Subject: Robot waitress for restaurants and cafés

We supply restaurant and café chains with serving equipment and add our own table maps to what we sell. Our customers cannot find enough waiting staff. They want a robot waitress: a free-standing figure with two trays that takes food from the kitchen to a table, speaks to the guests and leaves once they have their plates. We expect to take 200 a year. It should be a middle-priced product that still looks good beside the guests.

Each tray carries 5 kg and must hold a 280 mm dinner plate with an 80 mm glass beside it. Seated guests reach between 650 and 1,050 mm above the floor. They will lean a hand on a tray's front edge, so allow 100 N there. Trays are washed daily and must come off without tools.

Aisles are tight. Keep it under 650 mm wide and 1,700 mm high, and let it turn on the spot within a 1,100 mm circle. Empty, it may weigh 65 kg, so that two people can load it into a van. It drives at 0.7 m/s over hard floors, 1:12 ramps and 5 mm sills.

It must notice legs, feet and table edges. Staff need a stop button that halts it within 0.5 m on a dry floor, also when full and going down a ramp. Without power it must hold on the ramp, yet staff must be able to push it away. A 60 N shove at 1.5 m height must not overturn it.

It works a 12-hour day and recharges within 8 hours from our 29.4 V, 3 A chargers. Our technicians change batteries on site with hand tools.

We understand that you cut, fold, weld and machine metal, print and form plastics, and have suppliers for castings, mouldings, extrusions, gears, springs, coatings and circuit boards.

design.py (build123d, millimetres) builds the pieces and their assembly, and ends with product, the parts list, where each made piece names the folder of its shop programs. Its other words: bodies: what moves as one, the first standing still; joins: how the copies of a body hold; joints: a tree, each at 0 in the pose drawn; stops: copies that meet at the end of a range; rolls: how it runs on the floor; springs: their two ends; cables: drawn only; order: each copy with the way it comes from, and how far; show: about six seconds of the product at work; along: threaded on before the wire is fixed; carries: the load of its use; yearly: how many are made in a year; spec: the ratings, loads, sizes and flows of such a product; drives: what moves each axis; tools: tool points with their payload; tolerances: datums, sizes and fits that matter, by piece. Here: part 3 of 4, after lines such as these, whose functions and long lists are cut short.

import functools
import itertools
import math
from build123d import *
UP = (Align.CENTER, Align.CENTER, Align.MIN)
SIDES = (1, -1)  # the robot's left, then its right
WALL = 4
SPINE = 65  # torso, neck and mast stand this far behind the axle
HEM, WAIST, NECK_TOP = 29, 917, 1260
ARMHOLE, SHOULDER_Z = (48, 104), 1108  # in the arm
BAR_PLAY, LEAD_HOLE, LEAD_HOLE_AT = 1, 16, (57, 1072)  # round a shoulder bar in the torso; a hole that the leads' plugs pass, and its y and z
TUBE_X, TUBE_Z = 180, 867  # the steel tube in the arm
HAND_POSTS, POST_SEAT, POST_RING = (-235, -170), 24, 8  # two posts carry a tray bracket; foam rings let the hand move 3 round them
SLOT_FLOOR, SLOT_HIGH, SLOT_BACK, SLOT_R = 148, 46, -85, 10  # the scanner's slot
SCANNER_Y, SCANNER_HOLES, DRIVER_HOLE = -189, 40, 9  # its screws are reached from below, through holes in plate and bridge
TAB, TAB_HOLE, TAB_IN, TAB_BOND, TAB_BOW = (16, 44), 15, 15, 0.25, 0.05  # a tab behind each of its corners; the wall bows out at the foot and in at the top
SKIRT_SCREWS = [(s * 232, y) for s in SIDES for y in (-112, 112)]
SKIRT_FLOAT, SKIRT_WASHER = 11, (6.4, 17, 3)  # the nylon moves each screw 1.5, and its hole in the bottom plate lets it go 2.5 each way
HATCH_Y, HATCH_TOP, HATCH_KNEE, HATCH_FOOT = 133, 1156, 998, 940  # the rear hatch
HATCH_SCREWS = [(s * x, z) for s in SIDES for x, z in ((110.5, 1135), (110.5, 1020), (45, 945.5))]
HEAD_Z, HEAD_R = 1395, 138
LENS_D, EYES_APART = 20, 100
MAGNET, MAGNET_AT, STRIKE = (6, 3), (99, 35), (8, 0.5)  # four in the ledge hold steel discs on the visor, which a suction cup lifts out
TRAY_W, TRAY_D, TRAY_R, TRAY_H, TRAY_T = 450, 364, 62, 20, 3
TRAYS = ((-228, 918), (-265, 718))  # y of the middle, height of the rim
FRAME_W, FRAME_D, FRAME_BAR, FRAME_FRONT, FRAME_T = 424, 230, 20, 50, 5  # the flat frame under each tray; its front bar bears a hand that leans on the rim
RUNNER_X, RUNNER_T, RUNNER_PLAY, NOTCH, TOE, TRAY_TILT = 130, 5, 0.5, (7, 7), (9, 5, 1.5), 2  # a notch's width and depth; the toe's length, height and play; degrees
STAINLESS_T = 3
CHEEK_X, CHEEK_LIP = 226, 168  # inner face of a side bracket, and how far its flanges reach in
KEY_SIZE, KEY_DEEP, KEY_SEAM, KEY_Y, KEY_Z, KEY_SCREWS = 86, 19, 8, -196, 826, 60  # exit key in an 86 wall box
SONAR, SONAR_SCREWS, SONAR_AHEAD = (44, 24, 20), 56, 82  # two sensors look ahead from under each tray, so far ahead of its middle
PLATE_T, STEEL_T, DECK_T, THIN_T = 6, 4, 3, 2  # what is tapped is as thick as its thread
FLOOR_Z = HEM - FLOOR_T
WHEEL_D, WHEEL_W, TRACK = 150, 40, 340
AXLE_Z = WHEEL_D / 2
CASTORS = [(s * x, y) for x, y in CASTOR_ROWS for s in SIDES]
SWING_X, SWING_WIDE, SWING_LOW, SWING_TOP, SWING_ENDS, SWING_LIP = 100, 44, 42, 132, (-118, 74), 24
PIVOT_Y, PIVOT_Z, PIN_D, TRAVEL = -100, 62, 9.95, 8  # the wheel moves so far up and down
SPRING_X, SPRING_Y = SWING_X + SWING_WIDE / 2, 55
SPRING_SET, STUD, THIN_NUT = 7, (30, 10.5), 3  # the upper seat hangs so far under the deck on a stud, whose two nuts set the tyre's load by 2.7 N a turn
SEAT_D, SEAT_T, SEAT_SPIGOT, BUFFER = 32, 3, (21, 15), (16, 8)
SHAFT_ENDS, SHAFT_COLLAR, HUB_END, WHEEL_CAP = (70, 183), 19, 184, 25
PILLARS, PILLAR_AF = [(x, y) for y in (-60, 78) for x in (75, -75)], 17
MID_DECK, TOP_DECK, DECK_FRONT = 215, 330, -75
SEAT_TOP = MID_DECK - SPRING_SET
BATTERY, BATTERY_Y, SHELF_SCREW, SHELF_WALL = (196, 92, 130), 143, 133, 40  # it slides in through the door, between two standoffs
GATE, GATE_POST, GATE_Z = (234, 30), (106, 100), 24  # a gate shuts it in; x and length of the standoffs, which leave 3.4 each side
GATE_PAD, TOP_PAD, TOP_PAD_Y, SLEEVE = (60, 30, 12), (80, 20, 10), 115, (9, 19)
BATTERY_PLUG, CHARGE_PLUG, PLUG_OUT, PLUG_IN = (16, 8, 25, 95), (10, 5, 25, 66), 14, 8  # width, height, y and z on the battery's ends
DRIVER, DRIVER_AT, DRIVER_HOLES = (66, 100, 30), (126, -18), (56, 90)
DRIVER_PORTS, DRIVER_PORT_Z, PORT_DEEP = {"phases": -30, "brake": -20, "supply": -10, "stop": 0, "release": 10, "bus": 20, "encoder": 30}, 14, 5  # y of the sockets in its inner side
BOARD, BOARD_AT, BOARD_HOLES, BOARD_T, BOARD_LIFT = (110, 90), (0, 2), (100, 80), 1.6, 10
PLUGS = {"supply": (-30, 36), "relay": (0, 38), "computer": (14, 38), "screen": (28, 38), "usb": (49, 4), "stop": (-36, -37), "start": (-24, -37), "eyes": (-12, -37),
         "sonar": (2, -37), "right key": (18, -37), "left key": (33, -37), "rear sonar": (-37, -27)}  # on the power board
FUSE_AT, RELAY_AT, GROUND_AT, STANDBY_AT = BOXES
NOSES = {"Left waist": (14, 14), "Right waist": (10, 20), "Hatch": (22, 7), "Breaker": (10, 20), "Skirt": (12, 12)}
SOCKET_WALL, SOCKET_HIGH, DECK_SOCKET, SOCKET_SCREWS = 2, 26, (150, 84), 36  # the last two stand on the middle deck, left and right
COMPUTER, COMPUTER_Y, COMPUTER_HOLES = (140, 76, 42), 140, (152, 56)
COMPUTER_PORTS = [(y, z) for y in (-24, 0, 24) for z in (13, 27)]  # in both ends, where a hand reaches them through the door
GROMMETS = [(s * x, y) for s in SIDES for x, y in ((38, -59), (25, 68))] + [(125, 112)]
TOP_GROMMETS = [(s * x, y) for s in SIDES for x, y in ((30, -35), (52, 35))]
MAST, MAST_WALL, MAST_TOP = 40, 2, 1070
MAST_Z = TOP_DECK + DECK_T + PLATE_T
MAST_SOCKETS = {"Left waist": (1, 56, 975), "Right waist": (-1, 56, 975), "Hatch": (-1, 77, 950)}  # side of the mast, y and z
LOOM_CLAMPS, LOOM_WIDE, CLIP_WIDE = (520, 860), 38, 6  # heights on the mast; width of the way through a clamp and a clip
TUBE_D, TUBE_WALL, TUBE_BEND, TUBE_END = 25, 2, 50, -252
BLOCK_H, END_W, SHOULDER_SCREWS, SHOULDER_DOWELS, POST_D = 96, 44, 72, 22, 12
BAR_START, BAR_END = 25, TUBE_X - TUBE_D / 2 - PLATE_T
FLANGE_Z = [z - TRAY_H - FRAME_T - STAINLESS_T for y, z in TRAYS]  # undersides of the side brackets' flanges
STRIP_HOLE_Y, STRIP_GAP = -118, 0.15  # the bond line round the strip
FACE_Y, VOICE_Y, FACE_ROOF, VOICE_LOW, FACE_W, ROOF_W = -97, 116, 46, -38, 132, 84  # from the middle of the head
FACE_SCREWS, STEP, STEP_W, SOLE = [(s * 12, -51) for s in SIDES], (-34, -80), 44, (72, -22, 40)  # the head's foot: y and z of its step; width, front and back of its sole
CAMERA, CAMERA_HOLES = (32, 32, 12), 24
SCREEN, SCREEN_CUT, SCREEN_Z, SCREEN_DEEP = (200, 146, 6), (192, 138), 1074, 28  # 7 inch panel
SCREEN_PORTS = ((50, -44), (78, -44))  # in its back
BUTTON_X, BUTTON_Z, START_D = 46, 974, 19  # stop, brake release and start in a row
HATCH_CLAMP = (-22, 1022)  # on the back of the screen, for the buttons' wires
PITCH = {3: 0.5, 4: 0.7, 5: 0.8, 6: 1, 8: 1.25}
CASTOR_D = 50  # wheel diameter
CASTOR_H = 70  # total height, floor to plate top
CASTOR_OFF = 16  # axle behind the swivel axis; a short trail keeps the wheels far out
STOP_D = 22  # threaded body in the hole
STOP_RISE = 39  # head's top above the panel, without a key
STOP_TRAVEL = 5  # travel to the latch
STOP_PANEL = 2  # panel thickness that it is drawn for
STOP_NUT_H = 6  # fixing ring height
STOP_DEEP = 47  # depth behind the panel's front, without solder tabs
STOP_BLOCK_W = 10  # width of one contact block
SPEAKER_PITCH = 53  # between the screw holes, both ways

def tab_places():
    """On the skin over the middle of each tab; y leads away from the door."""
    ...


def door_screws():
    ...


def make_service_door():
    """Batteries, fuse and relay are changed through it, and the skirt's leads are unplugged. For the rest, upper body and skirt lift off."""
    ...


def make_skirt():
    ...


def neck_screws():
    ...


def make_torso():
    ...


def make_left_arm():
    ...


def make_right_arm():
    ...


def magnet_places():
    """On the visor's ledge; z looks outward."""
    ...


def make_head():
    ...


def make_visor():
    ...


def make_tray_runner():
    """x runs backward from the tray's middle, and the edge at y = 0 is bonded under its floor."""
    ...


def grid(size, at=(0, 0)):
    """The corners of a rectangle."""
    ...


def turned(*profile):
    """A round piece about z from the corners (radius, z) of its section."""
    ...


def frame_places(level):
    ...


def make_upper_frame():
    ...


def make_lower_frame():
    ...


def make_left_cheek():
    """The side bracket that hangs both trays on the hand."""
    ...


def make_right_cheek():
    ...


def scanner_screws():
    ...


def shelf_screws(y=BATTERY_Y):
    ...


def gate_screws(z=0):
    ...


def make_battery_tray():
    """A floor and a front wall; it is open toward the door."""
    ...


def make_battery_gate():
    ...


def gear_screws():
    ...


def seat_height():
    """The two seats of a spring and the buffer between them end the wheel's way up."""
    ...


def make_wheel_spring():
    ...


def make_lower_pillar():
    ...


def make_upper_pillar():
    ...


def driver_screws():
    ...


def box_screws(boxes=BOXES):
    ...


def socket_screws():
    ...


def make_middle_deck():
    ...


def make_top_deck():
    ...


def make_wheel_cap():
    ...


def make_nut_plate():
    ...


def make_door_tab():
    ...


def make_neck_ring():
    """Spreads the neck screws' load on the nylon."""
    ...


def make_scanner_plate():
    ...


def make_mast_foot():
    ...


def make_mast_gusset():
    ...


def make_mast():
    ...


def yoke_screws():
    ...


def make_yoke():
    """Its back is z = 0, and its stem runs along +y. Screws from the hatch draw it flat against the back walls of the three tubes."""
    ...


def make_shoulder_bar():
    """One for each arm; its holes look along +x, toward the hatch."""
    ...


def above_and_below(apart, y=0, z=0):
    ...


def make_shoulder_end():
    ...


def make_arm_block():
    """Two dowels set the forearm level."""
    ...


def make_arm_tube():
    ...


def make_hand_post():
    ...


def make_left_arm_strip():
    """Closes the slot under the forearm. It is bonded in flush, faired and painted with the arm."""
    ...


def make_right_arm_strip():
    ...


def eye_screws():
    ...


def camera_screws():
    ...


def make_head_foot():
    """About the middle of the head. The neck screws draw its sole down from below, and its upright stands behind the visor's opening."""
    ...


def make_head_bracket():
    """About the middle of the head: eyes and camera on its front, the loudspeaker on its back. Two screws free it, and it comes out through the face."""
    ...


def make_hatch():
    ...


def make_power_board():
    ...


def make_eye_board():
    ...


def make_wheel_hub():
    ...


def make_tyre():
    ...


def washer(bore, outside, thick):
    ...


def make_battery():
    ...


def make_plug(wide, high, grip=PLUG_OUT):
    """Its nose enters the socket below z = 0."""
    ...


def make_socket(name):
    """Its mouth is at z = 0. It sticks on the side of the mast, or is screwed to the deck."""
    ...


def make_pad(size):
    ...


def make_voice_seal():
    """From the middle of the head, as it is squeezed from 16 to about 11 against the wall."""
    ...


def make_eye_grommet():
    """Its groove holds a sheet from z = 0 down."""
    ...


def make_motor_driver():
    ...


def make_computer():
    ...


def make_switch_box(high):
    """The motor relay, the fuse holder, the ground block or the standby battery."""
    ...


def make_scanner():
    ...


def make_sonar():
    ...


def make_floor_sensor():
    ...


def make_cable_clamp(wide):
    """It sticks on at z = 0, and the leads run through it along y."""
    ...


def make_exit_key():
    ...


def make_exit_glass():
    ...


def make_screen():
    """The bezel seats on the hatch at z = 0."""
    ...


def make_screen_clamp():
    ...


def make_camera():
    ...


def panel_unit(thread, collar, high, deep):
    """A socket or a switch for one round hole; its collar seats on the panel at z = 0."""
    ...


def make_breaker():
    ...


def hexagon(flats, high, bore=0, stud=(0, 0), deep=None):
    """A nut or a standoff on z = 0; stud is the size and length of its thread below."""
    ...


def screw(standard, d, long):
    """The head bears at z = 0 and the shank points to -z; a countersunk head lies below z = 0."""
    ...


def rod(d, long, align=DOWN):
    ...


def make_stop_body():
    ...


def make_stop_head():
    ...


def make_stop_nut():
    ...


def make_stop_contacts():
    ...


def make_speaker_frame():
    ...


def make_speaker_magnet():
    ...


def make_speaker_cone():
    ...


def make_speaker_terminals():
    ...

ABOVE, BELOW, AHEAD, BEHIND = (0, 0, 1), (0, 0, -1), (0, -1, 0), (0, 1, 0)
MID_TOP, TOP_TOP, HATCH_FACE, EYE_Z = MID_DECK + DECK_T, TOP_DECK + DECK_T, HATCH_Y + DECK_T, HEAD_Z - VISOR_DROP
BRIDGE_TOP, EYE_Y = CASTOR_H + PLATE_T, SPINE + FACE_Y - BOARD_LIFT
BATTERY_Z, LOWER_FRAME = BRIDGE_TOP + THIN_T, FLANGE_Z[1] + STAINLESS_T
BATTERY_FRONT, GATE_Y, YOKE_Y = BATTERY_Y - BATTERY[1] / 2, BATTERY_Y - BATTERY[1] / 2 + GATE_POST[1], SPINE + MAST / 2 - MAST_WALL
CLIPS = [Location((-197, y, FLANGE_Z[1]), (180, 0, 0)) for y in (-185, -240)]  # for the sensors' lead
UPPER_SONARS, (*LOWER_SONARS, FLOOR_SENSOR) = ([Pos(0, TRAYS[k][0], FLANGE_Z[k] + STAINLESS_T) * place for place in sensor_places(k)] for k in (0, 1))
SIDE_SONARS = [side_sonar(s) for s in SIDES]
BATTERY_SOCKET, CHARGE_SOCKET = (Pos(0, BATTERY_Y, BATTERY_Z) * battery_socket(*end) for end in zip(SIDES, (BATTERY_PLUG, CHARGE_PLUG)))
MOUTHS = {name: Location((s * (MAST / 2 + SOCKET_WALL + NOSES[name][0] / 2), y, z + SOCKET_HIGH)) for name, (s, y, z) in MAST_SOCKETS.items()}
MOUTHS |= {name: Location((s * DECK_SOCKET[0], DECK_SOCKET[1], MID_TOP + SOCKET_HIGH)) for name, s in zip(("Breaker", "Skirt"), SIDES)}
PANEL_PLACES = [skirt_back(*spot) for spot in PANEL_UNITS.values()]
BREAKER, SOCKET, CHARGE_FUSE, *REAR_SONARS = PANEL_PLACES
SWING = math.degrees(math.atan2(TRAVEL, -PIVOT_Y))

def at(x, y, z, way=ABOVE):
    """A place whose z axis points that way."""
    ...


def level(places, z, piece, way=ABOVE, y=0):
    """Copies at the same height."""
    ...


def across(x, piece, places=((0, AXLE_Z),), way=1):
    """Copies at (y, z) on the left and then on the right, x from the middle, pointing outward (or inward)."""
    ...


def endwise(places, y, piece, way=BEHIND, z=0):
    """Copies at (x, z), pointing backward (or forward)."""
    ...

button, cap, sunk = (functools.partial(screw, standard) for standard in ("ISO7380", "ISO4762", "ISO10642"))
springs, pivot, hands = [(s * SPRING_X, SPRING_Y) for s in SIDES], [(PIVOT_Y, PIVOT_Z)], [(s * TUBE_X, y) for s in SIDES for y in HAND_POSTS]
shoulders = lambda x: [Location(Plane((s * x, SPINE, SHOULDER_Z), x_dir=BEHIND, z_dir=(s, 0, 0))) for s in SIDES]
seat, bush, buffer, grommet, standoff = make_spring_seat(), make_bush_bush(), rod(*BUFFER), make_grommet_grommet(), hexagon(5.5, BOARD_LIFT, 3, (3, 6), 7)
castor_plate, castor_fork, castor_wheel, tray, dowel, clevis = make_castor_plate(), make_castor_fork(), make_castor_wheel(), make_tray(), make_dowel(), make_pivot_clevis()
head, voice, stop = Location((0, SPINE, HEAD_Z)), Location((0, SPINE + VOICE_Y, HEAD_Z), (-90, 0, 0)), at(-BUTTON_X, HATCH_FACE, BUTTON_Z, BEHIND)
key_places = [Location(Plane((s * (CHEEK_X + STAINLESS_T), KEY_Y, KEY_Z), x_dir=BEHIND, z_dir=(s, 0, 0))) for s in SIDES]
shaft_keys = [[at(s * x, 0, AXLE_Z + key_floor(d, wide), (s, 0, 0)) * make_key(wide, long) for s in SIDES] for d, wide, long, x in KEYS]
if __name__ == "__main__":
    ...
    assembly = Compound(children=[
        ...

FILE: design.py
        *shaft_keys[1],  # Wheel key
        *across(0, make_wheel_hub()),  # Wheel hub
        *across(0, make_tyre()),  # Tyre
        *across(HUB_END, make_wheel_cap()),  # Wheel cap
        *across(HUB_END + STEEL_T, cap(6, 16)),  # Wheel screw, thread lock
        *level(springs, SWING_TOP, seat),  # Spring seat
        *level(springs, SEAT_TOP, seat, BELOW),  # Spring seat
        *level(springs, SWING_TOP - STEEL_T, button(6, 12), BELOW),  # Seat screw, thread lock
        *level(springs, SEAT_TOP - STUD[1] + STUD[0], rod(6, STUD[0])),  # Spring stud, thread lock
        *[copy for z in (MID_DECK - THIN_NUT, MID_TOP) for copy in level(springs, z, hexagon(10, THIN_NUT, 6))],  # Spring nut
        *level(springs, SEAT_TOP - seat_height(), buffer),  # Bump buffer
        *level(springs, SWING_TOP + SEAT_T, make_wheel_spring()),  # Wheel spring
        at(0, BATTERY_Y, BRIDGE_TOP) * make_battery_tray(),  # Battery tray-1
        *level(shelf_screws(), BATTERY_Z, button(6, 8)),  # Battery tray screw
        *endwise(gate_screws(GATE_Z), BATTERY_FRONT, hexagon(8, GATE_POST[1], 5), z=BATTERY_Z),  # Battery standoff
        *endwise(gate_screws(GATE_Z), BATTERY_FRONT, washer(*SLEEVE, GATE_POST[1]), z=BATTERY_Z),  # Battery sleeve
        *endwise(gate_screws(GATE_Z), BATTERY_FRONT - THIN_T, button(5, 10), AHEAD, BATTERY_Z),  # Gate screw
        *endwise(gate_screws(GATE_Z), GATE_Y + STEEL_T, button(5, 10), z=BATTERY_Z),  # Gate screw
        at(0, BATTERY_Y, BATTERY_Z) * make_battery(),  # Battery-1
        at(0, GATE_Y, BATTERY_Z + GATE_Z, BEHIND) * make_battery_gate(),  # Battery gate-1
        at(0, GATE_Y, BATTERY_Z + GATE_Z, BEHIND) * make_pad(GATE_PAD),  # Battery pad-1
        at(0, TOP_PAD_Y, MID_DECK) * make_pad(TOP_PAD),  # Battery top pad-1
        BATTERY_SOCKET * make_plug(*BATTERY_PLUG[:2]),  # Battery plug-1
        CHARGE_SOCKET * make_plug(*CHARGE_PLUG[:2]),  # Charge plug-1
        *level(PILLARS, HEM, make_lower_pillar()),  # Lower pillar
        *level(PILLARS, FLOOR_Z, button(8, 20), BELOW),  # Pillar screw
        at(0, 0, MID_DECK) * make_middle_deck(),  # Middle deck-1
        *level(PILLARS, MID_TOP + 13.5, rod(8, 30)),  # Pillar stud
        *level(PILLARS, MID_TOP, make_upper_pillar()),  # Upper pillar
        *level(GROMMETS, MID_TOP, grommet),  # Grommet
        *level(TOP_GROMMETS, TOP_TOP, grommet),  # Grommet
        *[Location((s * DRIVER_AT[0], DRIVER_AT[1], MID_TOP), (0, 0, 90 - 90 * s)) * make_motor_driver() for s in SIDES],  # Motor driver
        at(*FUSE_AT, MID_TOP) * make_switch_box(28),  # Fuse holder-1
        at(*RELAY_AT, MID_TOP) * make_switch_box(42),  # Motor relay-1
        at(*GROUND_AT, MID_TOP) * make_switch_box(28),  # Ground block-1
        at(*STANDBY_AT, MID_TOP) * make_switch_box(56),  # Standby battery-1
        MOUTHS["Breaker"] * make_socket("Breaker"),  # Breaker socket-1
        MOUTHS["Breaker"] * make_plug(*NOSES["Breaker"]),  # Breaker plug-1
        MOUTHS["Skirt"] * make_socket("Skirt"),  # Skirt socket-1
        MOUTHS["Skirt"] * make_plug(*NOSES["Skirt"]),  # Skirt plug-1
        *level(box_screws([STANDBY_AT]), MID_TOP + THIN_T, button(3, 5)),  # Standby screw
        *level(driver_screws() + box_screws([FUSE_AT, RELAY_AT, GROUND_AT]) + socket_screws(), MID_TOP + THIN_T, button(3, 5)),  # Unit screw, thread lock
        *level(grid(COMPUTER_HOLES, (0, COMPUTER_Y)), TOP_TOP + THIN_T, button(3, 5)),  # Unit screw, thread lock
        *level(grid(BOARD_HOLES, BOARD_AT), MID_TOP, standoff),  # Board standoff
        *endwise(eye_screws(), SPINE + FACE_Y, standoff, AHEAD, HEAD_Z),  # Board standoff
        at(*BOARD_AT, MID_TOP + BOARD_LIFT) * make_power_board(),  # Power board-1
        *level(grid(BOARD_HOLES, BOARD_AT), MID_TOP + BOARD_LIFT + BOARD_T, button(3, 6)),  # Board screw
        *endwise(eye_screws(), EYE_Y - BOARD_T, button(3, 6), AHEAD, HEAD_Z),  # Board screw
        at(0, 0, TOP_DECK) * make_top_deck(),  # Top deck-1
        at(0, COMPUTER_Y, TOP_TOP) * make_computer(),  # Computer-1
        at(0, 0, TOP_TOP) * make_mast_foot(),  # Mast foot-1
        at(0, SPINE, MAST_Z) * make_mast(),  # Mast-1
        Location(Plane((STEEL_T / 2, SPINE - MAST / 2, MAST_Z), x_dir=AHEAD, z_dir=(-1, 0, 0))) * make_mast_gusset(),  # Mast gusset-1
        *level(PILLARS, MAST_Z, cap(8, 20)),  # Foot screw
        *[Location(Plane((s * MAST / 2, SPINE, z), x_dir=BEHIND, z_dir=(s, 0, 0))) * make_cable_clamp(LOOM_WIDE) for s in SIDES for z in LOOM_CLAMPS],  # Loom clamp
        MOUTHS["Left waist"] * make_socket("Left waist"),  # Left waist socket-1
        MOUTHS["Left waist"] * make_plug(*NOSES["Left waist"]),  # Left waist plug-1
        MOUTHS["Right waist"] * make_socket("Right waist"),  # Right waist socket-1
        MOUTHS["Right waist"] * make_plug(*NOSES["Right waist"]),  # Right waist plug-1
        MOUTHS["Hatch"] * make_socket("Hatch"),  # Hatch socket-1
        MOUTHS["Hatch"] * make_plug(*NOSES["Hatch"]),  # Hatch plug-1
        Location() * make_skirt(),  # Skirt-1
        *level(SKIRT_SCREWS, HEM + WALL, make_nut_plate()),  # Nut plate
        *level(SKIRT_SCREWS, FLOOR_Z, washer(*SKIRT_WASHER), BELOW),  # Skirt washer
        *level(SKIRT_SCREWS, FLOOR_Z - SKIRT_WASHER[2], button(6, 20), BELOW),  # Skirt screw

        at(0, SCANNER_Y, SLOT_FLOOR) * make_scanner(),  # Laser scanner-1
        at(0, SCANNER_Y, SLOT_FLOOR - WALL - THIN_T) * make_scanner_plate(),  # Scanner plate-1
        *level(scanner_screws(), SLOT_FLOOR - WALL - THIN_T, button(3, 10), BELOW),  # Scanner screw
        BREAKER * make_breaker(),  # Main breaker-1
        SOCKET * panel_unit(16, 19, 8, 20),  # Charging socket-1
        CHARGE_FUSE * panel_unit(16, 20, 8, 40),  # Charge fuse holder-1
        *[place * panel_unit(16, 19, 3, 20) for place in REAR_SONARS],  # Rear ultrasonic sensor
        *[place * Pos(0, 0, -WALL - 3.35) * hexagon(19, 3, 16) for place in PANEL_PLACES],  # Panel nut
        *[place * Pos(0, 0, -WALL - TAB_BOND - STEEL_T) * make_door_tab() for place in tab_places()],  # Door tab
        Location() * make_service_door(),  # Service door-1
        *[place * button(4, 10) for place in door_screws()],  # Door screw
        Location() * make_torso(),  # Torso-1
        at(0, SPINE, NECK_TOP - WALL - THIN_T) * make_neck_ring(),  # Neck ring-1
        *endwise(HATCH_SCREWS, HATCH_Y, turned((1.5, 0), (2, 0), (2, -WALL), (1.5, -WALL))),  # Hatch insert
        at(0, YOKE_Y, SHOULDER_Z, BEHIND) * make_yoke(),  # Yoke-1
        *[at(x, YOKE_Y + MAST_WALL, SHOULDER_Z - down, BEHIND) * button(8, 16) for x, down in yoke_screws()],  # Yoke screw
        *[place * make_shoulder_bar() for place in shoulders(BAR_START)],  # Shoulder bar
        *[place * make_shoulder_end() for place in shoulders(BAR_END)],  # Shoulder end
        *across(BAR_END, dowel, above_and_below(SHOULDER_DOWELS, SPINE, SHOULDER_Z)),  # Dowel
        Location() * make_left_arm(),  # Left arm-1
        Location() * make_right_arm(),  # Right arm-1
        Location() * make_left_arm_strip(),  # Left arm strip-1
        Location() * make_right_arm_strip(),  # Right arm strip-1
        *level([(s * TUBE_X, 0) for s in SIDES], 0, make_arm_tube()),  # Arm tube
        *level([(s * TUBE_X, SPINE) for s in SIDES], SHOULDER_Z, make_arm_block()),  # Arm block
        *level(hands, TUBE_Z - TUBE_D / 2, make_hand_post()),  # Hand post
        *level(hands, FLANGE_Z[0] - POST_RING, washer(POST_D - 0.5, POST_SEAT, POST_RING)),  # Hand ring
        *across(BAR_END, cap(8, 20), above_and_below(SHOULDER_SCREWS, SPINE, SHOULDER_Z), -1),  # Shoulder screw
        head * make_head(),  # Head-1
        head * make_head_foot(),  # Head foot-1
        *level(neck_screws(), NECK_TOP - WALL - THIN_T, button(4, 16), BELOW, SPINE),  # Neck screw
        head * make_head_bracket(),  # Head bracket-1
        *endwise(FACE_SCREWS, SPINE + FACE_Y, button(4, 8), AHEAD, HEAD_Z),  # Face screw
        *endwise([(s * EYES_APART / 2, EYE_Z) for s in SIDES], SPINE + FACE_Y, make_eye_grommet(), AHEAD),  # Eye grommet
        *endwise([(s * EYES_APART / 2, EYE_Z) for s in SIDES], EYE_Y, make_eye_board(), AHEAD),  # Eye board
        at(0, SPINE + FACE_Y, EYE_Z, AHEAD) * make_camera(),  # Camera-1
        *endwise(camera_screws(), SPINE + FACE_Y + DECK_T, button(3, 8), z=HEAD_Z),  # Camera screw
        voice * make_speaker_frame(),  # Loudspeaker frame-1
        voice * make_speaker_magnet(),  # Loudspeaker magnet-1
        voice * make_speaker_cone(),  # Loudspeaker cone-1
        voice * make_speaker_terminals(),  # Loudspeaker terminals-1
        *endwise(grid((SPEAKER_PITCH,) * 2), SPINE + VOICE_Y + 0.8, button(3, 4), z=HEAD_Z),  # Loudspeaker screw
        at(0, SPINE, HEAD_Z, BEHIND) * make_voice_seal(),  # Loudspeaker seal-1
        *[head * place * Pos(0, 0, -MAGNET[1]) * rod(*MAGNET, UP) for place in magnet_places()],  # Visor magnet
        *[head * place * rod(*STRIKE, UP) for place in magnet_places()],  # Visor disc
        head * make_visor(),  # Visor-1
        Location() * make_left_cheek(),  # Left tray bracket-1
        Location() * make_right_cheek(),  # Right tray bracket-1
        *level(hands, FLANGE_Z[0] + STAINLESS_T, screw("low", 6, 12)),  # Hand screw
        *[place * make_exit_key() for place in key_places],  # Exit key
        *[place * make_exit_glass() for place in key_places],  # Exit key glass
        *across(CHEEK_X, button(4, 8), [(KEY_Y + s * KEY_SCREWS / 2, KEY_Z) for s in SIDES], -1),  # Key screw
        at(0, TRAYS[0][0], FLANGE_Z[0] + STAINLESS_T) * make_upper_frame(),  # Upper tray frame-1
        at(0, TRAYS[1][0], LOWER_FRAME) * make_lower_frame(),  # Lower tray frame-1
        *[copy for k, z in enumerate(FLANGE_Z) for copy in level(frame_places(k), z + STAINLESS_T + FRAME_T, sunk(3, 8))],  # Frame screw
        *[place * make_sonar() for place in UPPER_SONARS + LOWER_SONARS + SIDE_SONARS],  # Ultrasonic sensor
        FLOOR_SENSOR * make_floor_sensor(),  # Floor sensor-1
        *[place * Pos(s * SONAR_SCREWS / 2, 0, THIN_T) * button(3, 5) for place in [*UPPER_SONARS, *LOWER_SONARS, FLOOR_SENSOR, *SIDE_SONARS] for s in SIDES],  # Sensor screw
        *[place * make_cable_clamp(CLIP_WIDE) for place in CLIPS],  # Cable clip
        *[at(0, y, z) * tray for y, z in TRAYS],  # Tray
        *[Plane.YZ.offset(s * RUNNER_X - RUNNER_T / 2).location * Pos(y, z - TRAY_H) * make_tray_runner() for y, z in TRAYS for s in SIDES],  # Tray runner
        at(0, HATCH_FACE, 0, AHEAD) * make_hatch(),  # Hatch-1
        *endwise(HATCH_SCREWS, HATCH_FACE, button(3, 8)),  # Hatch screw
        at(0, HATCH_FACE, SCREEN_Z, BEHIND) * make_screen(),  # Touch screen-1
        *[Location(Plane((x, HATCH_Y, z), x_dir=(x, 0, 0), z_dir=BEHIND)) * make_screen_clamp() for x, z in grid((SCREEN_CUT[0] - 1, 80), (0, SCREEN_Z))],  # Screen clamp
        stop * make_stop_body(),  # Emergency stop body-1
        stop * make_stop_head(),  # Emergency stop head-1
        stop * Pos(0, 0, STOP_PANEL - DECK_T) * make_stop_nut(),  # Emergency stop nut-1
        stop * make_stop_contacts(),  # Emergency stop contacts-1
        at(BUTTON_X, HATCH_FACE, BUTTON_Z, BEHIND) * panel_unit(START_D, 22, 3, 30),  # Start button-1
        at(BUTTON_X, HATCH_Y, BUTTON_Z, AHEAD) * hexagon(22, 3, START_D),  # Start button nut-1
        at(0, HATCH_FACE, BUTTON_Z, BEHIND) * panel_unit(START_D, 22, 3, 30),  # Brake release button-1
        at(0, HATCH_Y, BUTTON_Z, AHEAD) * hexagon(22, 3, START_D),  # Brake release button nut-1
        at(HATCH_CLAMP[0], HATCH_FACE - SCREEN_DEEP, HATCH_CLAMP[1], AHEAD) * make_cable_clamp(LOOM_WIDE),  # Loom clamp-5
    ])


# ---------------------------------------------------------------- product
def copies(name, *numbers):
    """Names of copies: a count, or the first and the last number."""
    first, last = numbers if len(numbers) == 2 else (1, numbers[0])
    return [f"{name}-{k}" for k in range(first, last + 1)]


def put(names, *moves):
    """A step of the order; the moves lead from its place outward."""
    step = {"put": [names] if isinstance(names, str) else names}
    if len(moves) == 1:
        step |= {"from": list(Vector(moves[0]).normalized()), "travel": Vector(moves[0]).length}
    elif moves:
        step["path"] = [list(m) for m in moves]
    return step


def outward(place, far):
    """A move along the z axis of a place."""
    return tuple(Plane(place).z_dir * far)


def group(name, steps, *moves):
    return [{"group": name, "steps": steps}, put("@" + name, *moves)]


def made(name, material, finish, **more):
    return {name: {"folder": name.lower().replace(" ", "_").replace("-", "_"), "material": material, "finish": finish, **more}}


def unit(name, material, finish, grams, **more):
    return {"bought": name, "material": material, "finish": finish, "grams": grams, **more}


def thread(male, d, pitch, start, end, x=0, y=0):
    return {"male": male, "d": d, "pitch": pitch, "from": [x, y, start], "to": [x, y, end]}


def lead(d, finish, *points, start=None):
    """A cable through these points; start names the body of its first point."""
    spots = [Vector(p) for p in points]
    steps = [(b - a).normalized() for a, b in zip(spots, spots[1:])]
    ways = [steps[0], *((a + b).normalized() for a, b in zip(steps, steps[1:])), steps[-1]]
    return {"d": d, "finish": finish, "through": [[start if start and not k else "chassis", list(p), list(w)] for k, (p, w) in enumerate(zip(spots, ways))]}


def plug(name, aside=0):
    """A lead's way up out of its plug on the power board."""
    x, y = (a + b for a, b in zip(BOARD_AT, PLUGS[name]))
    return [(x + aside, y, MID_TOP + BOARD_LIFT + BOARD_T + rise) for rise in (0, 22)]


def through(hole, z, dx=0, dy=0):
    """A lead's way up through a grommet."""
    return [(hole[0] + dx, hole[1] + dy, z + rise) for rise in (-14, 14)]


def climb(s, y):
    """A lane of the loom on one side of the mast, up through its clamps and the waist."""
    return [(s * (MAST / 2 + 4), y, z) for z in (LOOM_CLAMPS[0] - 30, LOOM_CLAMPS[0] - 10, LOOM_CLAMPS[1] + 10, WAIST - 30, WAIST + 15)]


def behind(place, deep, *spots):
    """Points at x and y of a place, so deep behind it."""
    return [tuple((place * Pos(x, y, -deep)).position) for x, y in spots]


def into_driver(s, name, dz=0):
    """A lead's way down beside the power board and into a socket of a driver."""
    y, z, face = DRIVER_AT[1] + s * DRIVER_PORTS[name], MID_TOP + DRIVER_PORT_Z + dz, DRIVER_AT[0] - DRIVER[0] / 2 + 5
    return [(s * (face - 32), y, z + 14), (s * (face - 12), y, z), (s * (face + PORT_DEEP), y, z)]


def into_computer(s, port):
    """A lead's way back past the pillar and into a socket of the computer; its plug stands 35 out."""
    y, z, end = COMPUTER_Y + COMPUTER_PORTS[port][0], TOP_TOP + COMPUTER_PORTS[port][1], COMPUTER[0] / 2
    out = end + 54 + 5 * (port // 2)
    return [(s * (out - 22), 56, z + 18), (s * out, y - 22, z + 2), (s * (end + 35), y, z), (s * (end - PORT_DEEP), y, z)]


def into_screen(port):
    """From the waist round a service loop, which lets the hatch come 150 out, and into a socket of the screen."""
    x, z, k = SCREEN_PORTS[port][0], SCREEN_Z + SCREEN_PORTS[port][1], 6 * port
    return [(42, 82 - k, 972), (88, 82 - k, 998), (118, 80 - k, 1036), (104, 76 - k, 1072), (x + 8, 66, 1068), (x, 62, z + 16), (x, 76, z), (x, HATCH_FACE - SCREEN_DEEP + PORT_DEEP, z)]


def at_sensor(place, s):
    """A lead's way into one of the two sockets in the back of a sensor."""
    return behind(place, -SONAR[2] / 2, *((s * SONAR[0] / 4, -SONAR[1] / 2 - out) for out in (8, -PORT_DEEP)))


def next_sensor(a, b):
    """The bus from one sensor to the next."""
    middle = sum((Vector(behind(place, -SONAR[2] / 2, (s * SONAR[0] / 4, -SONAR[1] / 2 - 30))[0]) for place, s in ((a, 1), (b, -1))), Vector()) / 2
    return [*at_sensor(a, 1)[::-1], tuple(middle), *at_sensor(b, -1)]


def from_plug(name, dx=0, dy=0):
    """A lead's way up out of a plug on the mast or the deck."""
    return [behind(MOUTHS[name], -PLUG_OUT - rise, (dx, dy))[0] for rise in (0, 12)]


def from_socket(name, dy):
    """A lead's way inward out of the side of a socket on the deck."""
    inward = -math.copysign(1, MOUTHS[name].position.X)
    return behind(MOUTHS[name], SOCKET_HIGH - 12, *((inward * (NOSES[name][0] / 2 + SOCKET_WALL + out), dy) for out in (0, 12)))


def to_waist(s, y):
    """A lane of the loom up to the socket that the upper body plugs into."""
    mouth = MOUTHS["Left waist" if s > 0 else "Right waist"].position
    return [*climb(s, y), (mouth.X, y, mouth.Z - SOCKET_HIGH)]


def from_waist(s, y):
    name = "Left waist" if s > 0 else "Right waist"
    return from_plug(name, 0, y - MOUTHS[name].position.Y)


def to_hatch(pole):
    """One of the eight wires in the loom, up to the hatch's socket."""
    k = 2.3 * (pole - 3.5)
    return [*climb(-1, 74 - k)[:-1], *(behind(MOUTHS["Hatch"], SOCKET_HIGH + drop, (k, 0))[0] for drop in (14, 0))]


def hatch_loop(pole):
    """From the hatch's plug round a service loop, which lets the hatch come 150 out, and down through the clamp on the screen."""
    k, (x, z), y = 2.3 * (pole - 3.5), HATCH_CLAMP, HATCH_FACE - SCREEN_DEEP - 4
    return [*from_plug("Hatch", k), (-60, 77 + k, 1024), (-100, 78 + k, 1026), (-118, 80 + k, 1052), (-94, 86 + k, 1077), (-48, 95 + k, 1074 + k / 2), (x + k, y, z + 22), (x + k, y, z - 9)]


def into_stop(side, end):
    """Into the upper or the lower terminal of one of the stop button's two contact blocks."""
    x, y = side * STOP_BLOCK_W / 2 - BUTTON_X, HATCH_FACE - STOP_DEEP + 8
    way = [(x + 13 * side, y, BUTTON_Z + 24), (x + 14 * side, y, BUTTON_Z - 20), (x + 7 * side, y, BUTTON_Z - 29)] if end < 0 else []
    return [*way, (x, y, BUTTON_Z + 23 * end), (x, y, BUTTON_Z + 16 * end)]


def into_button(x, dx):
    return [(x + dx - 6, 97, BUTTON_Z + 18 + dx), (x + dx, 94, BUTTON_Z + 6), (x + dx, 100, BUTTON_Z), (x + dx, HATCH_FACE - 30, BUTTON_Z)]


def into_head(dx, dy):
    return [(3 * dx, 32 + dy, 1070), (2 * dx, 32 + dy, 1140), (dx, SPINE + dy, NECK_TOP - 25), (dx, SPINE + dy, NECK_TOP + 30)]


def down_arm(s, k):
    """Through the shoulder, down beside the steel tube and out under the forearm; k is the lane."""
    y, z = LEAD_HOLE_AT
    return [(s * x, y, z) for x, y, z in ((60, y - 4 + k, z - 8), (132, y - 3 + k, z + 2), (146, y - 3 + k, z), (156, y - 8 + k, z - 18), (166 + k, 44, 990), (165 + k, 45, 915), (163 - k / 2, 28, 868 - 2 * k),
                                          (166 - k, -40, 840), (177 + k, -98, 844), (TUBE_X + k - 2, STRIP_HOLE_Y - 2, 836), (TUBE_X + k, STRIP_HOLE_Y - 12, 820))]


def drive_steps(k, s, side):
    """One wheel with its bearings and gear motor on the swing arm, and then onto the chassis."""
    out, inward = (s * 120, 0, 0), (-s * 120, 0, 0)
    rings = lambda n: [f"Bearing inner ring-{n}", f"Bearing outer ring-{n}"]
    spindle = [put(f"Wheel shaft-{k}"), put(rings(k), inward), put(rings(k + 2), out), put(f"Gear key-{k}", (0, 0, 30)), put(f"Bearing housing-{k}", out),
               put(f"Bearing circlip-{k}", inward), put(f"Wheel key-{k}", (0, 0, 30))]
    return [*group(f"{side} drive", [
        put(f"{side.title()} swing arm-1"), put(f"Swing cheek-{k}", out), put(f"Pivot bush-{k}", inward), put(f"Pivot bush-{k + 2}", out), put(f"Spring seat-{k}", (0, 0, 40)), put(f"Seat screw, thread lock-{k}", (0, 0, -120)),
        put([f"Gear motor-{k}", f"Gear motor output-{k}"], inward), *group(f"{side} spindle", spindle, out), put(copies("Gear screw", 4 * k - 3, 4 * k), out),
        put([f"Wheel hub-{k}", f"Tyre-{k}"], out), put(f"Wheel cap-{k}", out), put(f"Wheel screw, thread lock-{k}", out)], (0, 0, 200)),
        put(f"Pivot pin-{k}", (s * 160, 0, 0)), put(f"Pivot clip-{k}", (0, 0, 180))]


def castor_steps(k, row):
    castors = [put([f"Castor {part}-{n}" for part in ("plate", "fork", "wheel")], (0, 0, -80)) for n in (2 * k - 1, 2 * k)]
    screws = [put(copies("Castor screw", 8 * k - 7, 8 * k)[i::2], (0, 0, -12), (3 * s, 0, 0), (0, 0, -70)) for i, s in enumerate(SIDES)]
    return group(f"castor set {k}", [put(f"{row} castor bridge-1"), *castors, *screws], (0, 0, 100))


def arm_steps(k, s, side):
    """An arm is closed round its steel and gets its shoulder bar on the bench; then it plugs onto the yoke."""
    pair, inward = (2 * k - 1, 2 * k), (-s * 200, 0, 0)
    steel = [put(f"Arm tube-{k}"), put(f"Arm block-{k}", (0, 0, 50)), put(copies("Hand post", *pair), (0, 0, 60))]
    bar = [put(f"Shoulder end-{k}"), put(f"Shoulder bar-{k}", inward), put(copies("Dowel", 2 * k + 3, 2 * k + 4), (s * 50, 0, 0))]
    return [*group(f"{side} arm", [put(f"{side.title()} arm-1"), put(copies("Hand ring", *pair), (0, 0, 40)), *group(f"{side} arm steel", steel, (0, 0, -400)), put(f"{side.title()} arm strip-1", (0, 0, -90)),
                                   *group(f"{side} shoulder", bar, inward), put(copies("Shoulder screw", *pair), inward)], (s * 200, 0, 0)),
            put(copies("Yoke screw", *pair), AFT)]


def bracket_steps(k, s, side):
    return group(f"{side} bracket", [put(f"{side.title()} tray bracket-1"), put([f"Exit key-{k}", f"Exit key glass-{k}"], (s * 40, 0, 0)), put(copies("Key screw", 2 * k - 1, 2 * k), (-s * 80, 0, 0)),
                                     put(f"Ultrasonic sensor-{k + 4}", DROP), put(copies("Sensor screw", 2 * k + 9, 2 * k + 10), DROP)], (s * 150, 0, 0))


def tray_steps(k):
    """The runners are bonded on in a jig. The tray goes in with its front raised, hooks under the back bar and is let down."""
    (y, z), slide = TRAYS[k - 1], TOE[0] + 3
    bonded, placed = group(f"tray {k}", [put(f"Tray-{k}"), put(copies("Tray runner", 2 * k - 1, 2 * k), DROP)], (0, -slide, slide * math.tan(math.radians(TRAY_TILT))), (0, 0, 16), (0, -400, 0))
    return [bonded, placed | {"turn": {"at": [0, y + FRAME_D / 2, z - TRAY_H], "axis": [-1, 0, 0], "angle": TRAY_TILT}}]


HANDS = ((1, 1, "left"), (2, -1, "right"))
STEEL, INOX, ALLOY, WHITE, BLACK = "mild steel S235", "stainless steel 304", "aluminium 5052-H32", "white paint", "black paint"
RED_LEAD, BLACK_LEAD, GREY_LEAD = "red plastic", "black rubber", "grey plastic"
CASTOR = "swivel castor, top plate 60 x 60, 50 x 20 rubber, offset 16, 40 kg"
GEAR_MOTOR = "brushless gear motor 24 V 60 W 3000 rpm, right-angle gearbox 30:1, hollow shaft 12, spring-applied brake 0.1 N m, Hall sensors and 1000 line encoder"
WHEEL = "drive wheel 150 x 40, rubber tyre on aluminium hub, bore 15 H7 with 5 keyway"
EXIT_KEY = "touch exit key 86 x 86, 12 V 0.5 W, in its surface box"
SPEAKER = "full-range loudspeaker 66 x 66 x 33, 4 ohm, 5 W"
TOUCH = "touch screen 7 inch, 24 V 5 W, cut-out 192 x 138, with four clamps"
STOP = "emergency stop button 22 mm, 40 mm head, twist release, 2 NC"
START = "push button 19 mm, momentary, 1 NO, 24 V 2 A, with nut"
RELEASE = "push button 19 mm, blue, momentary, 1 NO, 24 V 2 A, with nut"
# Every screw goes in with medium thread lock; those that bear on ABS (service door, sensors, standby battery) have a nylon patch instead.
FASTENERS = {"ISO7380 M6x8": ("Castor screw", "Battery tray screw"), "ISO7380 M6x10": ("Clevis screw",), "ISO7380 M6x12": ("Seat screw, thread lock", "Bridge screw"),
             "ISO7380 M6x16": ("Skid screw, thread lock",), "ISO7380 M6x20": ("Skirt screw",), "ROD M6x30": ("Spring stud, thread lock",), "ISO4035 M6": ("Spring nut",),
             "ISO7380 M4x10": ("Door screw",), "ISO7380 M4x16": ("Neck screw",), "ISO2338 5x10": ("Dowel",), "MAGNET 6x3": ("Visor magnet",),
             "ISO4762 M5x20": ("Gear screw",), "ISO4762 M6x16": ("Wheel screw, thread lock",), "ISO7380 M8x16": ("Yoke screw",), "ISO7380 M8x20": ("Pillar screw",), "ROD M8x30": ("Pillar stud",),
             "ISO4762 M8x20": ("Foot screw", "Shoulder screw"), "ISO7380 M3x5": ("Unit screw, thread lock", "Sensor screw", "Standby screw"), "ISO7380 M4x8": ("Key screw", "Face screw"), "ISO7380 M5x10": ("Gate screw",),
             "ISO7380 M3x4": ("Loudspeaker screw",), "ISO7380 M3x6": ("Board screw",), "ISO7380 M3x8": ("Hatch screw", "Camera screw"),
             "ISO7380 M3x10": ("Scanner screw",), "ISO10642 M3x8": ("Frame screw",), "INSERT M3x4": ("Hatch insert",), "DIN6799 8": ("Pivot clip",),
             "BEARING 6002": ("Bearing inner ring", "Bearing outer ring"), "FOOT 16x8": ("Droop buffer", "Bump buffer")}
PIECES = {name: {"bought": size} for size, names in FASTENERS.items() for name in names}
for names, material, finish in (
        (("Skirt", "Torso", "Head", "Left arm", "Right arm"), "PA6", WHITE),
        (("Left arm strip", "Right arm strip", "Service door"), "ABS", WHITE), (("Visor",), "acrylic", "#161618 plastic"), (("Tray", "Tray runner"), "ABS", "#cdbcae plastic"),
        (("Anti-tip skid",), "acetal (POM)", "black plastic"), (("Left tray bracket", "Right tray bracket"), INOX, "stainless steel"),
        (("Bottom plate", "Front castor bridge", "Rear castor bridge", "Left swing arm", "Right swing arm", "Swing cheek", "Pivot clevis", "Battery tray", "Battery gate", "Mast foot", "Mast",
          "Mast gusset", "Shoulder bar", "Shoulder end", "Arm tube", "Arm block", "Hand post"), STEEL, BLACK),
        (("Wheel cap", "Nut plate", "Door tab", "Head foot", "Neck ring", "Scanner plate"), STEEL, "zinc steel"), (("Lower pillar", "Upper pillar"), "free-cutting steel 11SMnPb30", "zinc steel"),
        (("Wheel shaft", "Pivot pin"), "steel C45", "blackened steel"), (("Bearing housing", "Spring seat", "Yoke"), "aluminium 6061-T6", "aluminium"),
        (("Middle deck", "Top deck", "Head bracket", "Upper tray frame", "Lower tray frame"), ALLOY, "aluminium"), (("Hatch",), ALLOY, WHITE), (("Wheel spring",), "spring steel", "blackened steel"),
        (("Power board", "Eye board"), "FR4", "green plastic")):
    for name in names:
        PIECES |= made(name, material, finish)
PIECES |= {
    "Castor plate": unit(CASTOR, "zinc steel", "zinc steel", 86), "Castor fork": unit(CASTOR, "zinc steel", "zinc steel", 93), "Castor wheel": unit(CASTOR, "rubber", "grey", 33),
    "Gear motor": unit(GEAR_MOTOR, "aluminium", "dark grey paint", 1950, threads=[thread(False, 5, PITCH[5], SWING_X, SWING_X - 12, x, y) for x, y in gear_screws()]),
    "Gear motor output": unit(GEAR_MOTOR, "steel", "bright steel", 100),
    "Wheel hub": unit(WHEEL, "aluminium", "aluminium", 380), "Tyre": unit(WHEEL, "rubber", "black rubber", 280),
    "Bearing circlip": unit("bore circlip DIN 472 32 x 1.2, groove 33.7 x 1.3", "spring steel", "blackened steel", 2.3),
    "Gear key": unit("feather key 4 x 4 x 20, round ends", "steel C45", "bright steel", 2.4),
    "Wheel key": unit("feather key 5 x 5 x 25, round ends", "steel C45", "bright steel", 4.7),
    "Hand ring": unit("EPDM foam ring 11.5 x 24 x 8", "foam", "grey", 0.4),
    "Visor disc": unit("self-adhesive steel disc 8 x 0.5, for a magnet", "zinc steel", "blackened steel", 0.2),
    "Battery pad": unit("self-adhesive EPDM foam pad 60 x 30 x 12", "foam", "black rubber", 2.8),
    "Battery top pad": unit("self-adhesive EPDM foam pad 80 x 20 x 10", "foam", "black rubber", 2.1),
    "Battery sleeve": unit("EPDM foam tube 9 x 19 x 100", "foam", "black rubber", 2.9),
    "Loudspeaker seal": unit("self-adhesive soft foam loudspeaker ring 60 x 80 x 16", "foam", "black rubber", 2.5),
    "Skirt washer": unit("thick washer DIN 7349 M6, 6.4 x 17 x 3", "mild steel", "zinc steel", 4.6),
    "Skid spacer": unit("steel spacer tube 6.2 x 8 x 10", "mild steel", "zinc steel", 1.6),
    "Battery standoff": unit("hexagon standoff M5 x 100, tapped at both ends, 8 across flats", "zinc steel", "zinc steel", 32,
                             threads=[thread(False, 5, PITCH[5], 0, 12), thread(False, 5, PITCH[5], GATE_POST[1], GATE_POST[1] - 12)]),
    "Battery plug": unit("keyed plug XT60, 2 poles, 30 A", "PA6", "yellow plastic", 7),
    "Charge plug": unit("keyed plug XT30, 2 poles, 15 A", "PA6", "yellow plastic", 2),
    "Left waist socket": unit("keyed socket, 9 poles in three rows, 3 A, on a self-adhesive base", "PA6", "white plastic", 8),
    "Left waist plug": unit("keyed plug, 9 poles in three rows, 3 A", "PA6", "white plastic", 5),
    "Right waist socket": unit("keyed socket, 12 poles in two rows, 3 A, on a self-adhesive base", "PA6", "black plastic", 9),
    "Right waist plug": unit("keyed plug, 12 poles in two rows, 3 A", "PA6", "black plastic", 6),
    "Hatch socket": unit("keyed socket, 8 poles in one row, 3 A, on a self-adhesive base", "PA6", "red plastic", 7),
    "Hatch plug": unit("keyed plug, 8 poles in one row, 3 A", "PA6", "red plastic", 5),
    "Breaker socket": unit("keyed socket XT90, 2 poles, 40 A, on a screw-down base", "PA6", "yellow plastic", 12),
    "Breaker plug": unit("keyed plug XT90, 2 poles, 40 A", "PA6", "yellow plastic", 8),
    "Skirt socket": unit("keyed socket, 6 poles, 3 A, on a screw-down base", "PA6", "black plastic", 8),
    "Skirt plug": unit("keyed plug, 6 poles, 3 A", "PA6", "black plastic", 4),
    "Eye grommet": unit("rubber grommet for a 14 mm hole, bore 10, 3 mm panel", "rubber", "black rubber", 0.9),
    "Loom clamp": unit("self-adhesive flat cable clamp, way 38 x 5", "PA6", "grey plastic", 2.2),
    "Cable clip": unit("self-adhesive cable clip, way 6 x 5", "PA6", "grey plastic", 0.7),
    "Pivot bush": unit("flanged plain bush 10 x 12 x 7, flange 18, plastic", "filled pa6 with solid lubricant", "dark grey plastic", 0.56),
    "Grommet": unit("rubber grommet for a 20 mm hole, 20 x 15, 3 mm panel", "rubber", "black rubber", 2.17),
    "Battery": unit("lithium battery pack 24 V 20 Ah with protection board, 30 A fuse, thermistor and XT60 and XT30 sockets", "PVC", "blue plastic", 4600),
    "Motor driver": unit("brushless motor driver 24 V, 5 A rated, 10 A peak, encoder and quick-stop inputs, brake output with 24 V forced-release input, CAN", "aluminium", "black paint", 230),
    "Standby battery": unit("lithium standby battery 24 V 0.35 Ah with charger, protection board, thermistor and 1 A fuse", "ABS V0", "grey plastic", 110),
    "Fuse holder": unit("fuse holder with 20 A fuse, 32 V", "PA6", "black plastic", 45),
    "Motor relay": unit("off-delay power relay 40 A, drops out after 1.5 s, coil 24 V 1.8 W", "PA6", "black plastic", 70),
    "Ground block": unit("terminal block 40 A, six ways joined", "PA6", "blue plastic", 60),
    "Computer": unit("fanless navigation computer 24 V 12 W with CAN, USB, switch inputs and audio amplifier", "aluminium", "dark grey paint", 620),
    "Board standoff": unit("hexagon standoff M3 x 10, male 6", "brass", "brass", 1.9, threads=[thread(True, 3, PITCH[3], 0, -6), thread(False, 3, PITCH[3], BOARD_LIFT, BOARD_LIFT - 7)]),
    "Laser scanner": unit("laser scanner 360 degrees, 25 m, USB 5 V 2.5 W", "PC", "black plastic", 190, threads=[thread(False, 3, PITCH[3], 0, 6, x, y) for x, y in grid((SCANNER_HOLES,) * 2)]),
    "Charging socket": unit("charging socket, 3 pins, M16 bush, 29.4 V 5 A", "zinc", "chrome", 14, threads=[thread(True, 16, 1, 0, -12)]),
    "Main breaker": unit("main breaker, toggle switch 20 A 32 V, M16 bush", "PA6", "black plastic", 30, threads=[thread(True, 16, 1, 0, -12)]),
    "Charge fuse holder": unit("panel fuse holder with 5 A fuse 6.3 x 32, 32 V, M16 bush", "PA6", "black plastic", 16, threads=[thread(True, 16, 1, 0, -12)]),
    "Panel nut": unit("panel nut M16 x 1", "brass", "nickel", 2.5, threads=[thread(False, 16, 1, 0, 3)]),
    "Camera": unit("USB camera module 32 x 32 with lens, 5 V 1 W", "ABS", "black plastic", 22, threads=[thread(False, 3, PITCH[3], 0, 6, s * CAMERA_HOLES / 2, s * CAMERA_HOLES / 2) for s in SIDES]),
    "Loudspeaker frame": unit(SPEAKER, "zinc steel", "zinc steel", 88), "Loudspeaker magnet": unit(SPEAKER, "hard ferrite", "black ferrite", 47),
    "Loudspeaker cone": unit(SPEAKER, "paper", "black paper", 2.2, flexible=True), "Loudspeaker terminals": unit(SPEAKER, "tinned brass on fibre board", "tin", 0.5),
    "Hand screw": unit("low head cap screw M6x12, head 10 x 1.5", "stainless steel", "stainless steel", 3.2, threads=[thread(True, 6, PITCH[6], 0, -12)]),
    "Exit key": unit(EXIT_KEY, "PC", "#dcdad8 plastic", 85, threads=[thread(False, 4, PITCH[4], 0, 8, s * KEY_SCREWS / 2) for s in SIDES]),
    "Exit key glass": unit(EXIT_KEY, "acrylic", "#14162a plastic", 15),
    "Ultrasonic sensor": unit("ultrasonic range sensor 1.5 m, 60 degree beam, serial bus, 12 V 0.1 W", "ABS", "black plastic", 25),
    "Rear ultrasonic sensor": unit("ultrasonic range sensor 1.5 m, serial bus, 12 V 0.1 W, M16 bush", "ABS", "white plastic", 12, threads=[thread(True, 16, 1, 0, -12)]),
    "Floor sensor": unit("time-of-flight cliff and obstacle sensor, 8 x 8 zones over 45 degrees, 2 m, serial bus, 12 V 0.4 W", "ABS", "black plastic", 20),
    "Touch screen": unit(TOUCH, "ABS", "#202226 plastic", 520), "Screen clamp": unit(TOUCH, "PA6", "black plastic", 4),
    "Emergency stop body": unit(STOP, "pa6", "yellow plastic", 14, threads=[thread(True, STOP_D, 1.5, -13, -0.5)]), "Emergency stop head": unit(STOP, "pa6", "red plastic", 14),
    "Emergency stop nut": unit(STOP, "pa6", "grey plastic", 4, threads=[thread(False, STOP_D, 1.5, -STOP_PANEL - STOP_NUT_H, -STOP_PANEL)]),
    "Emergency stop contacts": unit(STOP, "pa6", "grey plastic", 28),
    "Start button": unit(START, "stainless steel", "stainless steel", 22, threads=[thread(True, START_D, 1, 0, -12)]),
    "Start button nut": unit(START, "brass", "nickel", 3, threads=[thread(False, START_D, 1, 0, 3)]),
    "Brake release button": unit(RELEASE, "aluminium", "blue paint", 14, threads=[thread(True, START_D, 1, 0, -12)]),
    "Brake release button nut": unit(RELEASE, "brass", "nickel", 3, threads=[thread(False, START_D, 1, 0, 3)]),
}
BODIES, JOINTS, STOPS, JOINS = {"chassis": []}, [], [], []
for k, s, side in HANDS:
    swing, wheel, Side = f"{side} swing", f"{side} wheel", side.title()
    BODIES[swing] = [f"{Side} swing arm-1", *(f"{n}-{k}" for n in ("Swing cheek", "Gear motor", "Bearing housing", "Bearing circlip", "Spring seat", "Seat screw, thread lock")),
                     *(f"{n}-{k + i}" for n in ("Pivot bush", "Bearing outer ring") for i in (0, 2)), *copies("Gear screw", 4 * k - 3, 4 * k)]
    BODIES[wheel] = [*(f"{n}-{k}" for n in ("Wheel shaft", "Gear motor output", "Gear key", "Wheel key", "Wheel hub", "Tyre", "Wheel cap", "Wheel screw, thread lock")),
                     *(f"Bearing inner ring-{k + i}" for i in (0, 2))]
    JOINTS += [{"name": swing, "type": "hinge", "on": "chassis", "moves": swing, "at": [s * SPRING_X, PIVOT_Y, PIVOT_Z], "axis": [1, 0, 0], "range": [-SWING, SWING]},
               {"name": wheel, "type": "hinge", "on": swing, "moves": wheel, "at": [s * TRACK / 2, 0, AXLE_Z], "axis": [1, 0, 0]}]
    STOPS += [{"joint": swing, "at": -SWING, "between": [f"Gear motor-{k}", f"Droop buffer-{k}"]}, {"joint": swing, "at": SWING, "between": [f"Spring seat-{k}", f"Bump buffer-{k}"]}]
    JOINS += [[f"Swing cheek-{k}", f"{Side} swing arm-1", "weld"], [f"Pivot bush-{k}", f"{Side} swing arm-1", "press"], [f"Pivot bush-{k + 2}", f"Swing cheek-{k}", "press"],
              *([f"Bearing inner ring-{k + i}", f"Wheel shaft-{k}", "press"] for i in (0, 2)), [f"Bearing circlip-{k}", f"Bearing housing-{k}", "snap"],
              [f"Droop buffer-{k}", "Bottom plate-1", "glue"], [f"Bump buffer-{k}", f"Spring seat-{k + 2}", "glue"], [f"Pivot clip-{k}", f"Pivot pin-{k}", "snap"],
              [f"Shoulder end-{k}", f"Shoulder bar-{k}", "weld"], [f"Arm block-{k}", f"Arm tube-{k}", "weld"], *([post, f"Arm tube-{k}", "weld"] for post in copies("Hand post", 2 * k - 1, 2 * k)),
              [f"{Side} arm-1", "Torso-1", "glue"], [f"{Side} arm strip-1", f"{Side} arm-1", "glue"], *([ring, f"{Side} arm-1", "glue"] for ring in copies("Hand ring", 2 * k - 1, 2 * k)),
              *([dowel, f"Shoulder end-{k}", "press"] for dowel in copies("Dowel", 2 * k + 3, 2 * k + 4)),
              *([runner, f"Tray-{k}", "glue"] for runner in copies("Tray runner", 2 * k - 1, 2 * k))]
for k, (x, y) in enumerate(CASTORS, 1):
    BODIES |= {f"castor fork {k}": [f"Castor fork-{k}"], f"castor wheel {k}": [f"Castor wheel-{k}"]}
    JOINTS += [{"name": f"castor swivel {k}", "type": "hinge", "on": "chassis", "moves": f"castor fork {k}", "at": [x, y, CASTOR_H], "axis": [0, 0, 1]},
               {"name": f"castor wheel {k}", "type": "hinge", "on": f"castor fork {k}", "moves": f"castor wheel {k}", "at": [x, y + CASTOR_OFF, CASTOR_D / 2], "axis": [1, 0, 0]}]
BODIES["stop button"] = ["Emergency stop head-1"]

JOINTS.append({"name": "emergency stop", "type": "slide", "on": "chassis", "moves": "stop button", "at": [-BUTTON_X, HATCH_FACE + STOP_RISE, BUTTON_Z], "axis": list(AHEAD), "range": [0, STOP_TRAVEL]})
# The welds are MIG fillets; the shells and what is let into them are bonded with a tough polyurethane glue, the trays' runners with methacrylate.
JOINS += [["Mast-1", "Mast foot-1", "weld"], ["Mast gusset-1", "Mast-1", "weld"], ["Mast gusset-1", "Mast foot-1", "weld"],
          *([name, "Skirt-1", "glue"] for name in copies("Nut plate", 4) + copies("Door tab", 4)), ["Neck ring-1", "Torso-1", "glue"], ["Battery pad-1", "Battery gate-1", "glue"],
          *(join for magnet, disc in zip(copies("Visor magnet", 4), copies("Visor disc", 4)) for join in ([magnet, "Head-1", "glue"], [disc, "Visor-1", "glue"], [disc, magnet, "magnet"])),
          *([name, "Mast-1", "glue"] for name in copies("Loom clamp", 4)), *([name, "Right tray bracket-1", "glue"] for name in copies("Cable clip", 2)),
          *([name, "Torso-1", "press"] for name in copies("Hatch insert", 6)), *([name, "Bottom plate-1", "press"] for name in copies("Dowel", 4)),
          *([f"{name} socket-1", "Mast-1", "glue"] for name in MAST_SOCKETS), *([f"{name} plug-1", f"{name} socket-1", "press"] for name in NOSES),
          ["Battery top pad-1", "Middle deck-1", "glue"], ["Loudspeaker seal-1", "Loudspeaker cone-1", "glue"], ["Loom clamp-5", "Touch screen-1", "glue"],
          ["Tray-1", "Upper tray frame-1", "rests"], ["Tray-2", "Lower tray frame-1", "rests"], ["Battery plug-1", "Battery-1", "press"], ["Charge plug-1", "Battery-1", "press"]]

RISE, DROP, FORE, AFT = (0, 0, 150), (0, 0, -150), (0, -150, 0), (0, 150, 0)
ORDER = [
    put("Bottom plate-1"), put(copies("Dowel", 4), RISE), put(copies("Droop buffer", 2), RISE), *(put(copies(name, 8), DROP) for name in ("Anti-tip skid", "Skid spacer", "Skid screw, thread lock")),
    *castor_steps(1, "Front"), *castor_steps(2, "Rear"), put(copies("Bridge screw", 8), RISE),
    put(copies("Pivot clevis", 2), RISE), put(copies("Clevis screw", 4), RISE), *(step for hand in HANDS for step in drive_steps(*hand)),
    *group("battery tray", [put("Battery tray-1"), put(copies("Battery standoff", 2), AFT), put(copies("Gate screw", 2), FORE), put(copies("Battery sleeve", 2), AFT)], RISE),
    put(copies("Battery tray screw", 2), RISE),
    put(copies("Lower pillar", 4), (0, 0, 200)), put(copies("Pillar screw", 4), DROP), put(copies("Wheel spring", 2), RISE),
    *group("middle deck", [
        put("Middle deck-1"), put(copies("Grommet", 5), RISE), put("Battery top pad-1", DROP),
        *(step for k in (1, 2) for step in group(f"upper seat {k}", [put(f"Spring seat-{k + 2}"), put(f"Spring stud, thread lock-{k}", RISE), put(f"Spring nut-{k}", RISE), put(f"Bump buffer-{k}", DROP)], DROP)),
        put(copies("Spring nut", 3, 4), RISE),  # each tyre is set to 150 N on a scale before the skirt goes on
        put([*copies("Motor driver", 2), "Fuse holder-1", "Motor relay-1", "Ground block-1", "Standby battery-1", "Breaker socket-1", "Skirt socket-1"], RISE), put(copies("Unit screw, thread lock", 18), RISE),
        put(copies("Standby screw", 2), RISE),
        put(copies("Board standoff", 4), RISE), put("Power board-1", RISE), put(copies("Board screw", 4), RISE)], RISE),
    put(copies("Pillar stud", 4), RISE), put(copies("Upper pillar", 4), RISE),
    *group("top deck", [put("Top deck-1"), put(copies("Grommet", 6, 9), RISE), put("Computer-1", RISE), put(copies("Unit screw, thread lock", 19, 22), RISE)], RISE),
    *group("mast", [put("Mast foot-1"), put("Mast-1", RISE), put("Mast gusset-1", FORE)], RISE), put(copies("Foot screw", 4), (0, 0, 800)),
    *(put([*copies("Loom clamp", 2 * k - 1, 2 * k), f"{side.title()} waist socket-1"], (s * 150, 0, 0)) for k, s, side in HANDS), put("Hatch socket-1", (-150, 0, 0)),
    *group("skirt", [
        put("Skirt-1"), *(put(name, (0, 0, 2), (-x / 3, -y / 3, 0), DROP) for name, (x, y) in zip(copies("Nut plate", 4), SKIRT_SCREWS)),
        put("Laser scanner-1", FORE), put("Scanner plate-1", DROP), put(copies("Scanner screw", 4), DROP),
        *(put(name, outward(place, -60), (0, 0, -450)) for name, place in zip(copies("Door tab", 4), tab_places())),
        *(step for name, nut, place in zip(["Main breaker-1", "Charging socket-1", "Charge fuse holder-1", *copies("Rear ultrasonic sensor", 2)], copies("Panel nut", 5), PANEL_PLACES)
          for step in (put(name, outward(place, 150)), put(nut, outward(place, -60), (0, 0, -500))))], (0, 0, 1100)),
    put(copies("Skirt washer", 4), DROP), put(copies("Skirt screw", 4), DROP),
    *(put(f"{name} plug-1", (0, 0, 50), (-s * 48, 0, 0), (0, 200, 0)) for name, s in zip(("Breaker", "Skirt"), SIDES)),  # through the door
    *group("upper body", [  # built on the bench, where the neck screws are driven up through the open waist
        put("Torso-1"), put("Neck ring-1", (0, 0, -400)), put(copies("Hatch insert", 6), AFT),
        *group("head", [put("Head-1"), *(put(name, outward(place, 60)) for name, place in zip(copies("Visor magnet", 4), magnet_places())), put("Head foot-1", (0, 0, 64), (0, -220, 0))], RISE),
        put(copies("Neck screw", 3), (0, 0, -400)),
        *group("face", [
            put("Head bracket-1"), put("Camera-1", FORE), put(copies("Camera screw", 2), (0, 250, 0)),
            put([f"Loudspeaker {part}-1" for part in ("frame", "magnet", "cone", "terminals")], AFT), put(copies("Loudspeaker screw", 4), AFT), put("Loudspeaker seal-1", AFT),
            put(copies("Eye grommet", 2), FORE), put(copies("Board standoff", 5, 8), FORE), put(copies("Eye board", 2), FORE), put(copies("Board screw", 5, 8), FORE)], (0, -280, 0)),
        put(copies("Face screw", 2), FORE), *group("visor", [put("Visor-1"), put(copies("Visor disc", 4), AFT)], FORE),
        put("Yoke-1", (0, 0, -300)), *(step for hand in HANDS for step in arm_steps(*hand))], (0, 0, 200)),
    put(copies("Yoke screw", 5, 6), AFT), put(["Left waist plug-1", "Right waist plug-1"], (0, 0, 20), AFT),  # while a gauge strip lies in the waist's gap
    *(step for hand in HANDS for step in bracket_steps(*hand)), put(copies("Hand screw", 4), RISE),
    *group("lower frame", [put("Lower tray frame-1"), put([*copies("Ultrasonic sensor", 3, 4), "Floor sensor-1"], DROP), put(copies("Sensor screw", 5, 10), DROP)], (0, -350, 0)),
    put(copies("Cable clip", 2), DROP), put(copies("Frame screw", 7, 12), (0, 0, 40), (0, -350, 0)),
    *group("upper frame", [put("Upper tray frame-1"), put(copies("Ultrasonic sensor", 2), DROP), put(copies("Sensor screw", 4), DROP)], RISE), put(copies("Frame screw", 6), RISE),
    *tray_steps(2), *tray_steps(1),
    put("Hatch plug-1", (0, 0, 20), AFT),  # the hatch is wired on the bench, and is held 150 off while this plug and the screen's two go in
    *group("hatch", [
        put("Hatch-1"), put("Touch screen-1", AFT), put(copies("Screen clamp", 4), FORE), put(["Emergency stop body-1", "Emergency stop head-1"], AFT), put("Emergency stop nut-1", FORE),
        put("Emergency stop contacts-1", FORE), put("Start button-1", AFT), put("Start button nut-1", FORE),
        put("Brake release button-1", AFT), put("Brake release button nut-1", FORE), put("Loom clamp-5", FORE)], AFT),
    put(copies("Hatch screw", 6), AFT), put("Battery-1", (0, 200, 0)), *group("gate", [put("Battery gate-1"), put("Battery pad-1", FORE)], AFT), put(copies("Gate screw", 3, 4), AFT),
    put("Battery plug-1", (12, 0, 0), AFT), put("Charge plug-1", (-12, 0, 0), AFT),
    put("Service door-1", AFT), *(put(name, outward(place, 150)) for name, place in zip(copies("Door screw", 4), door_screws())),
]
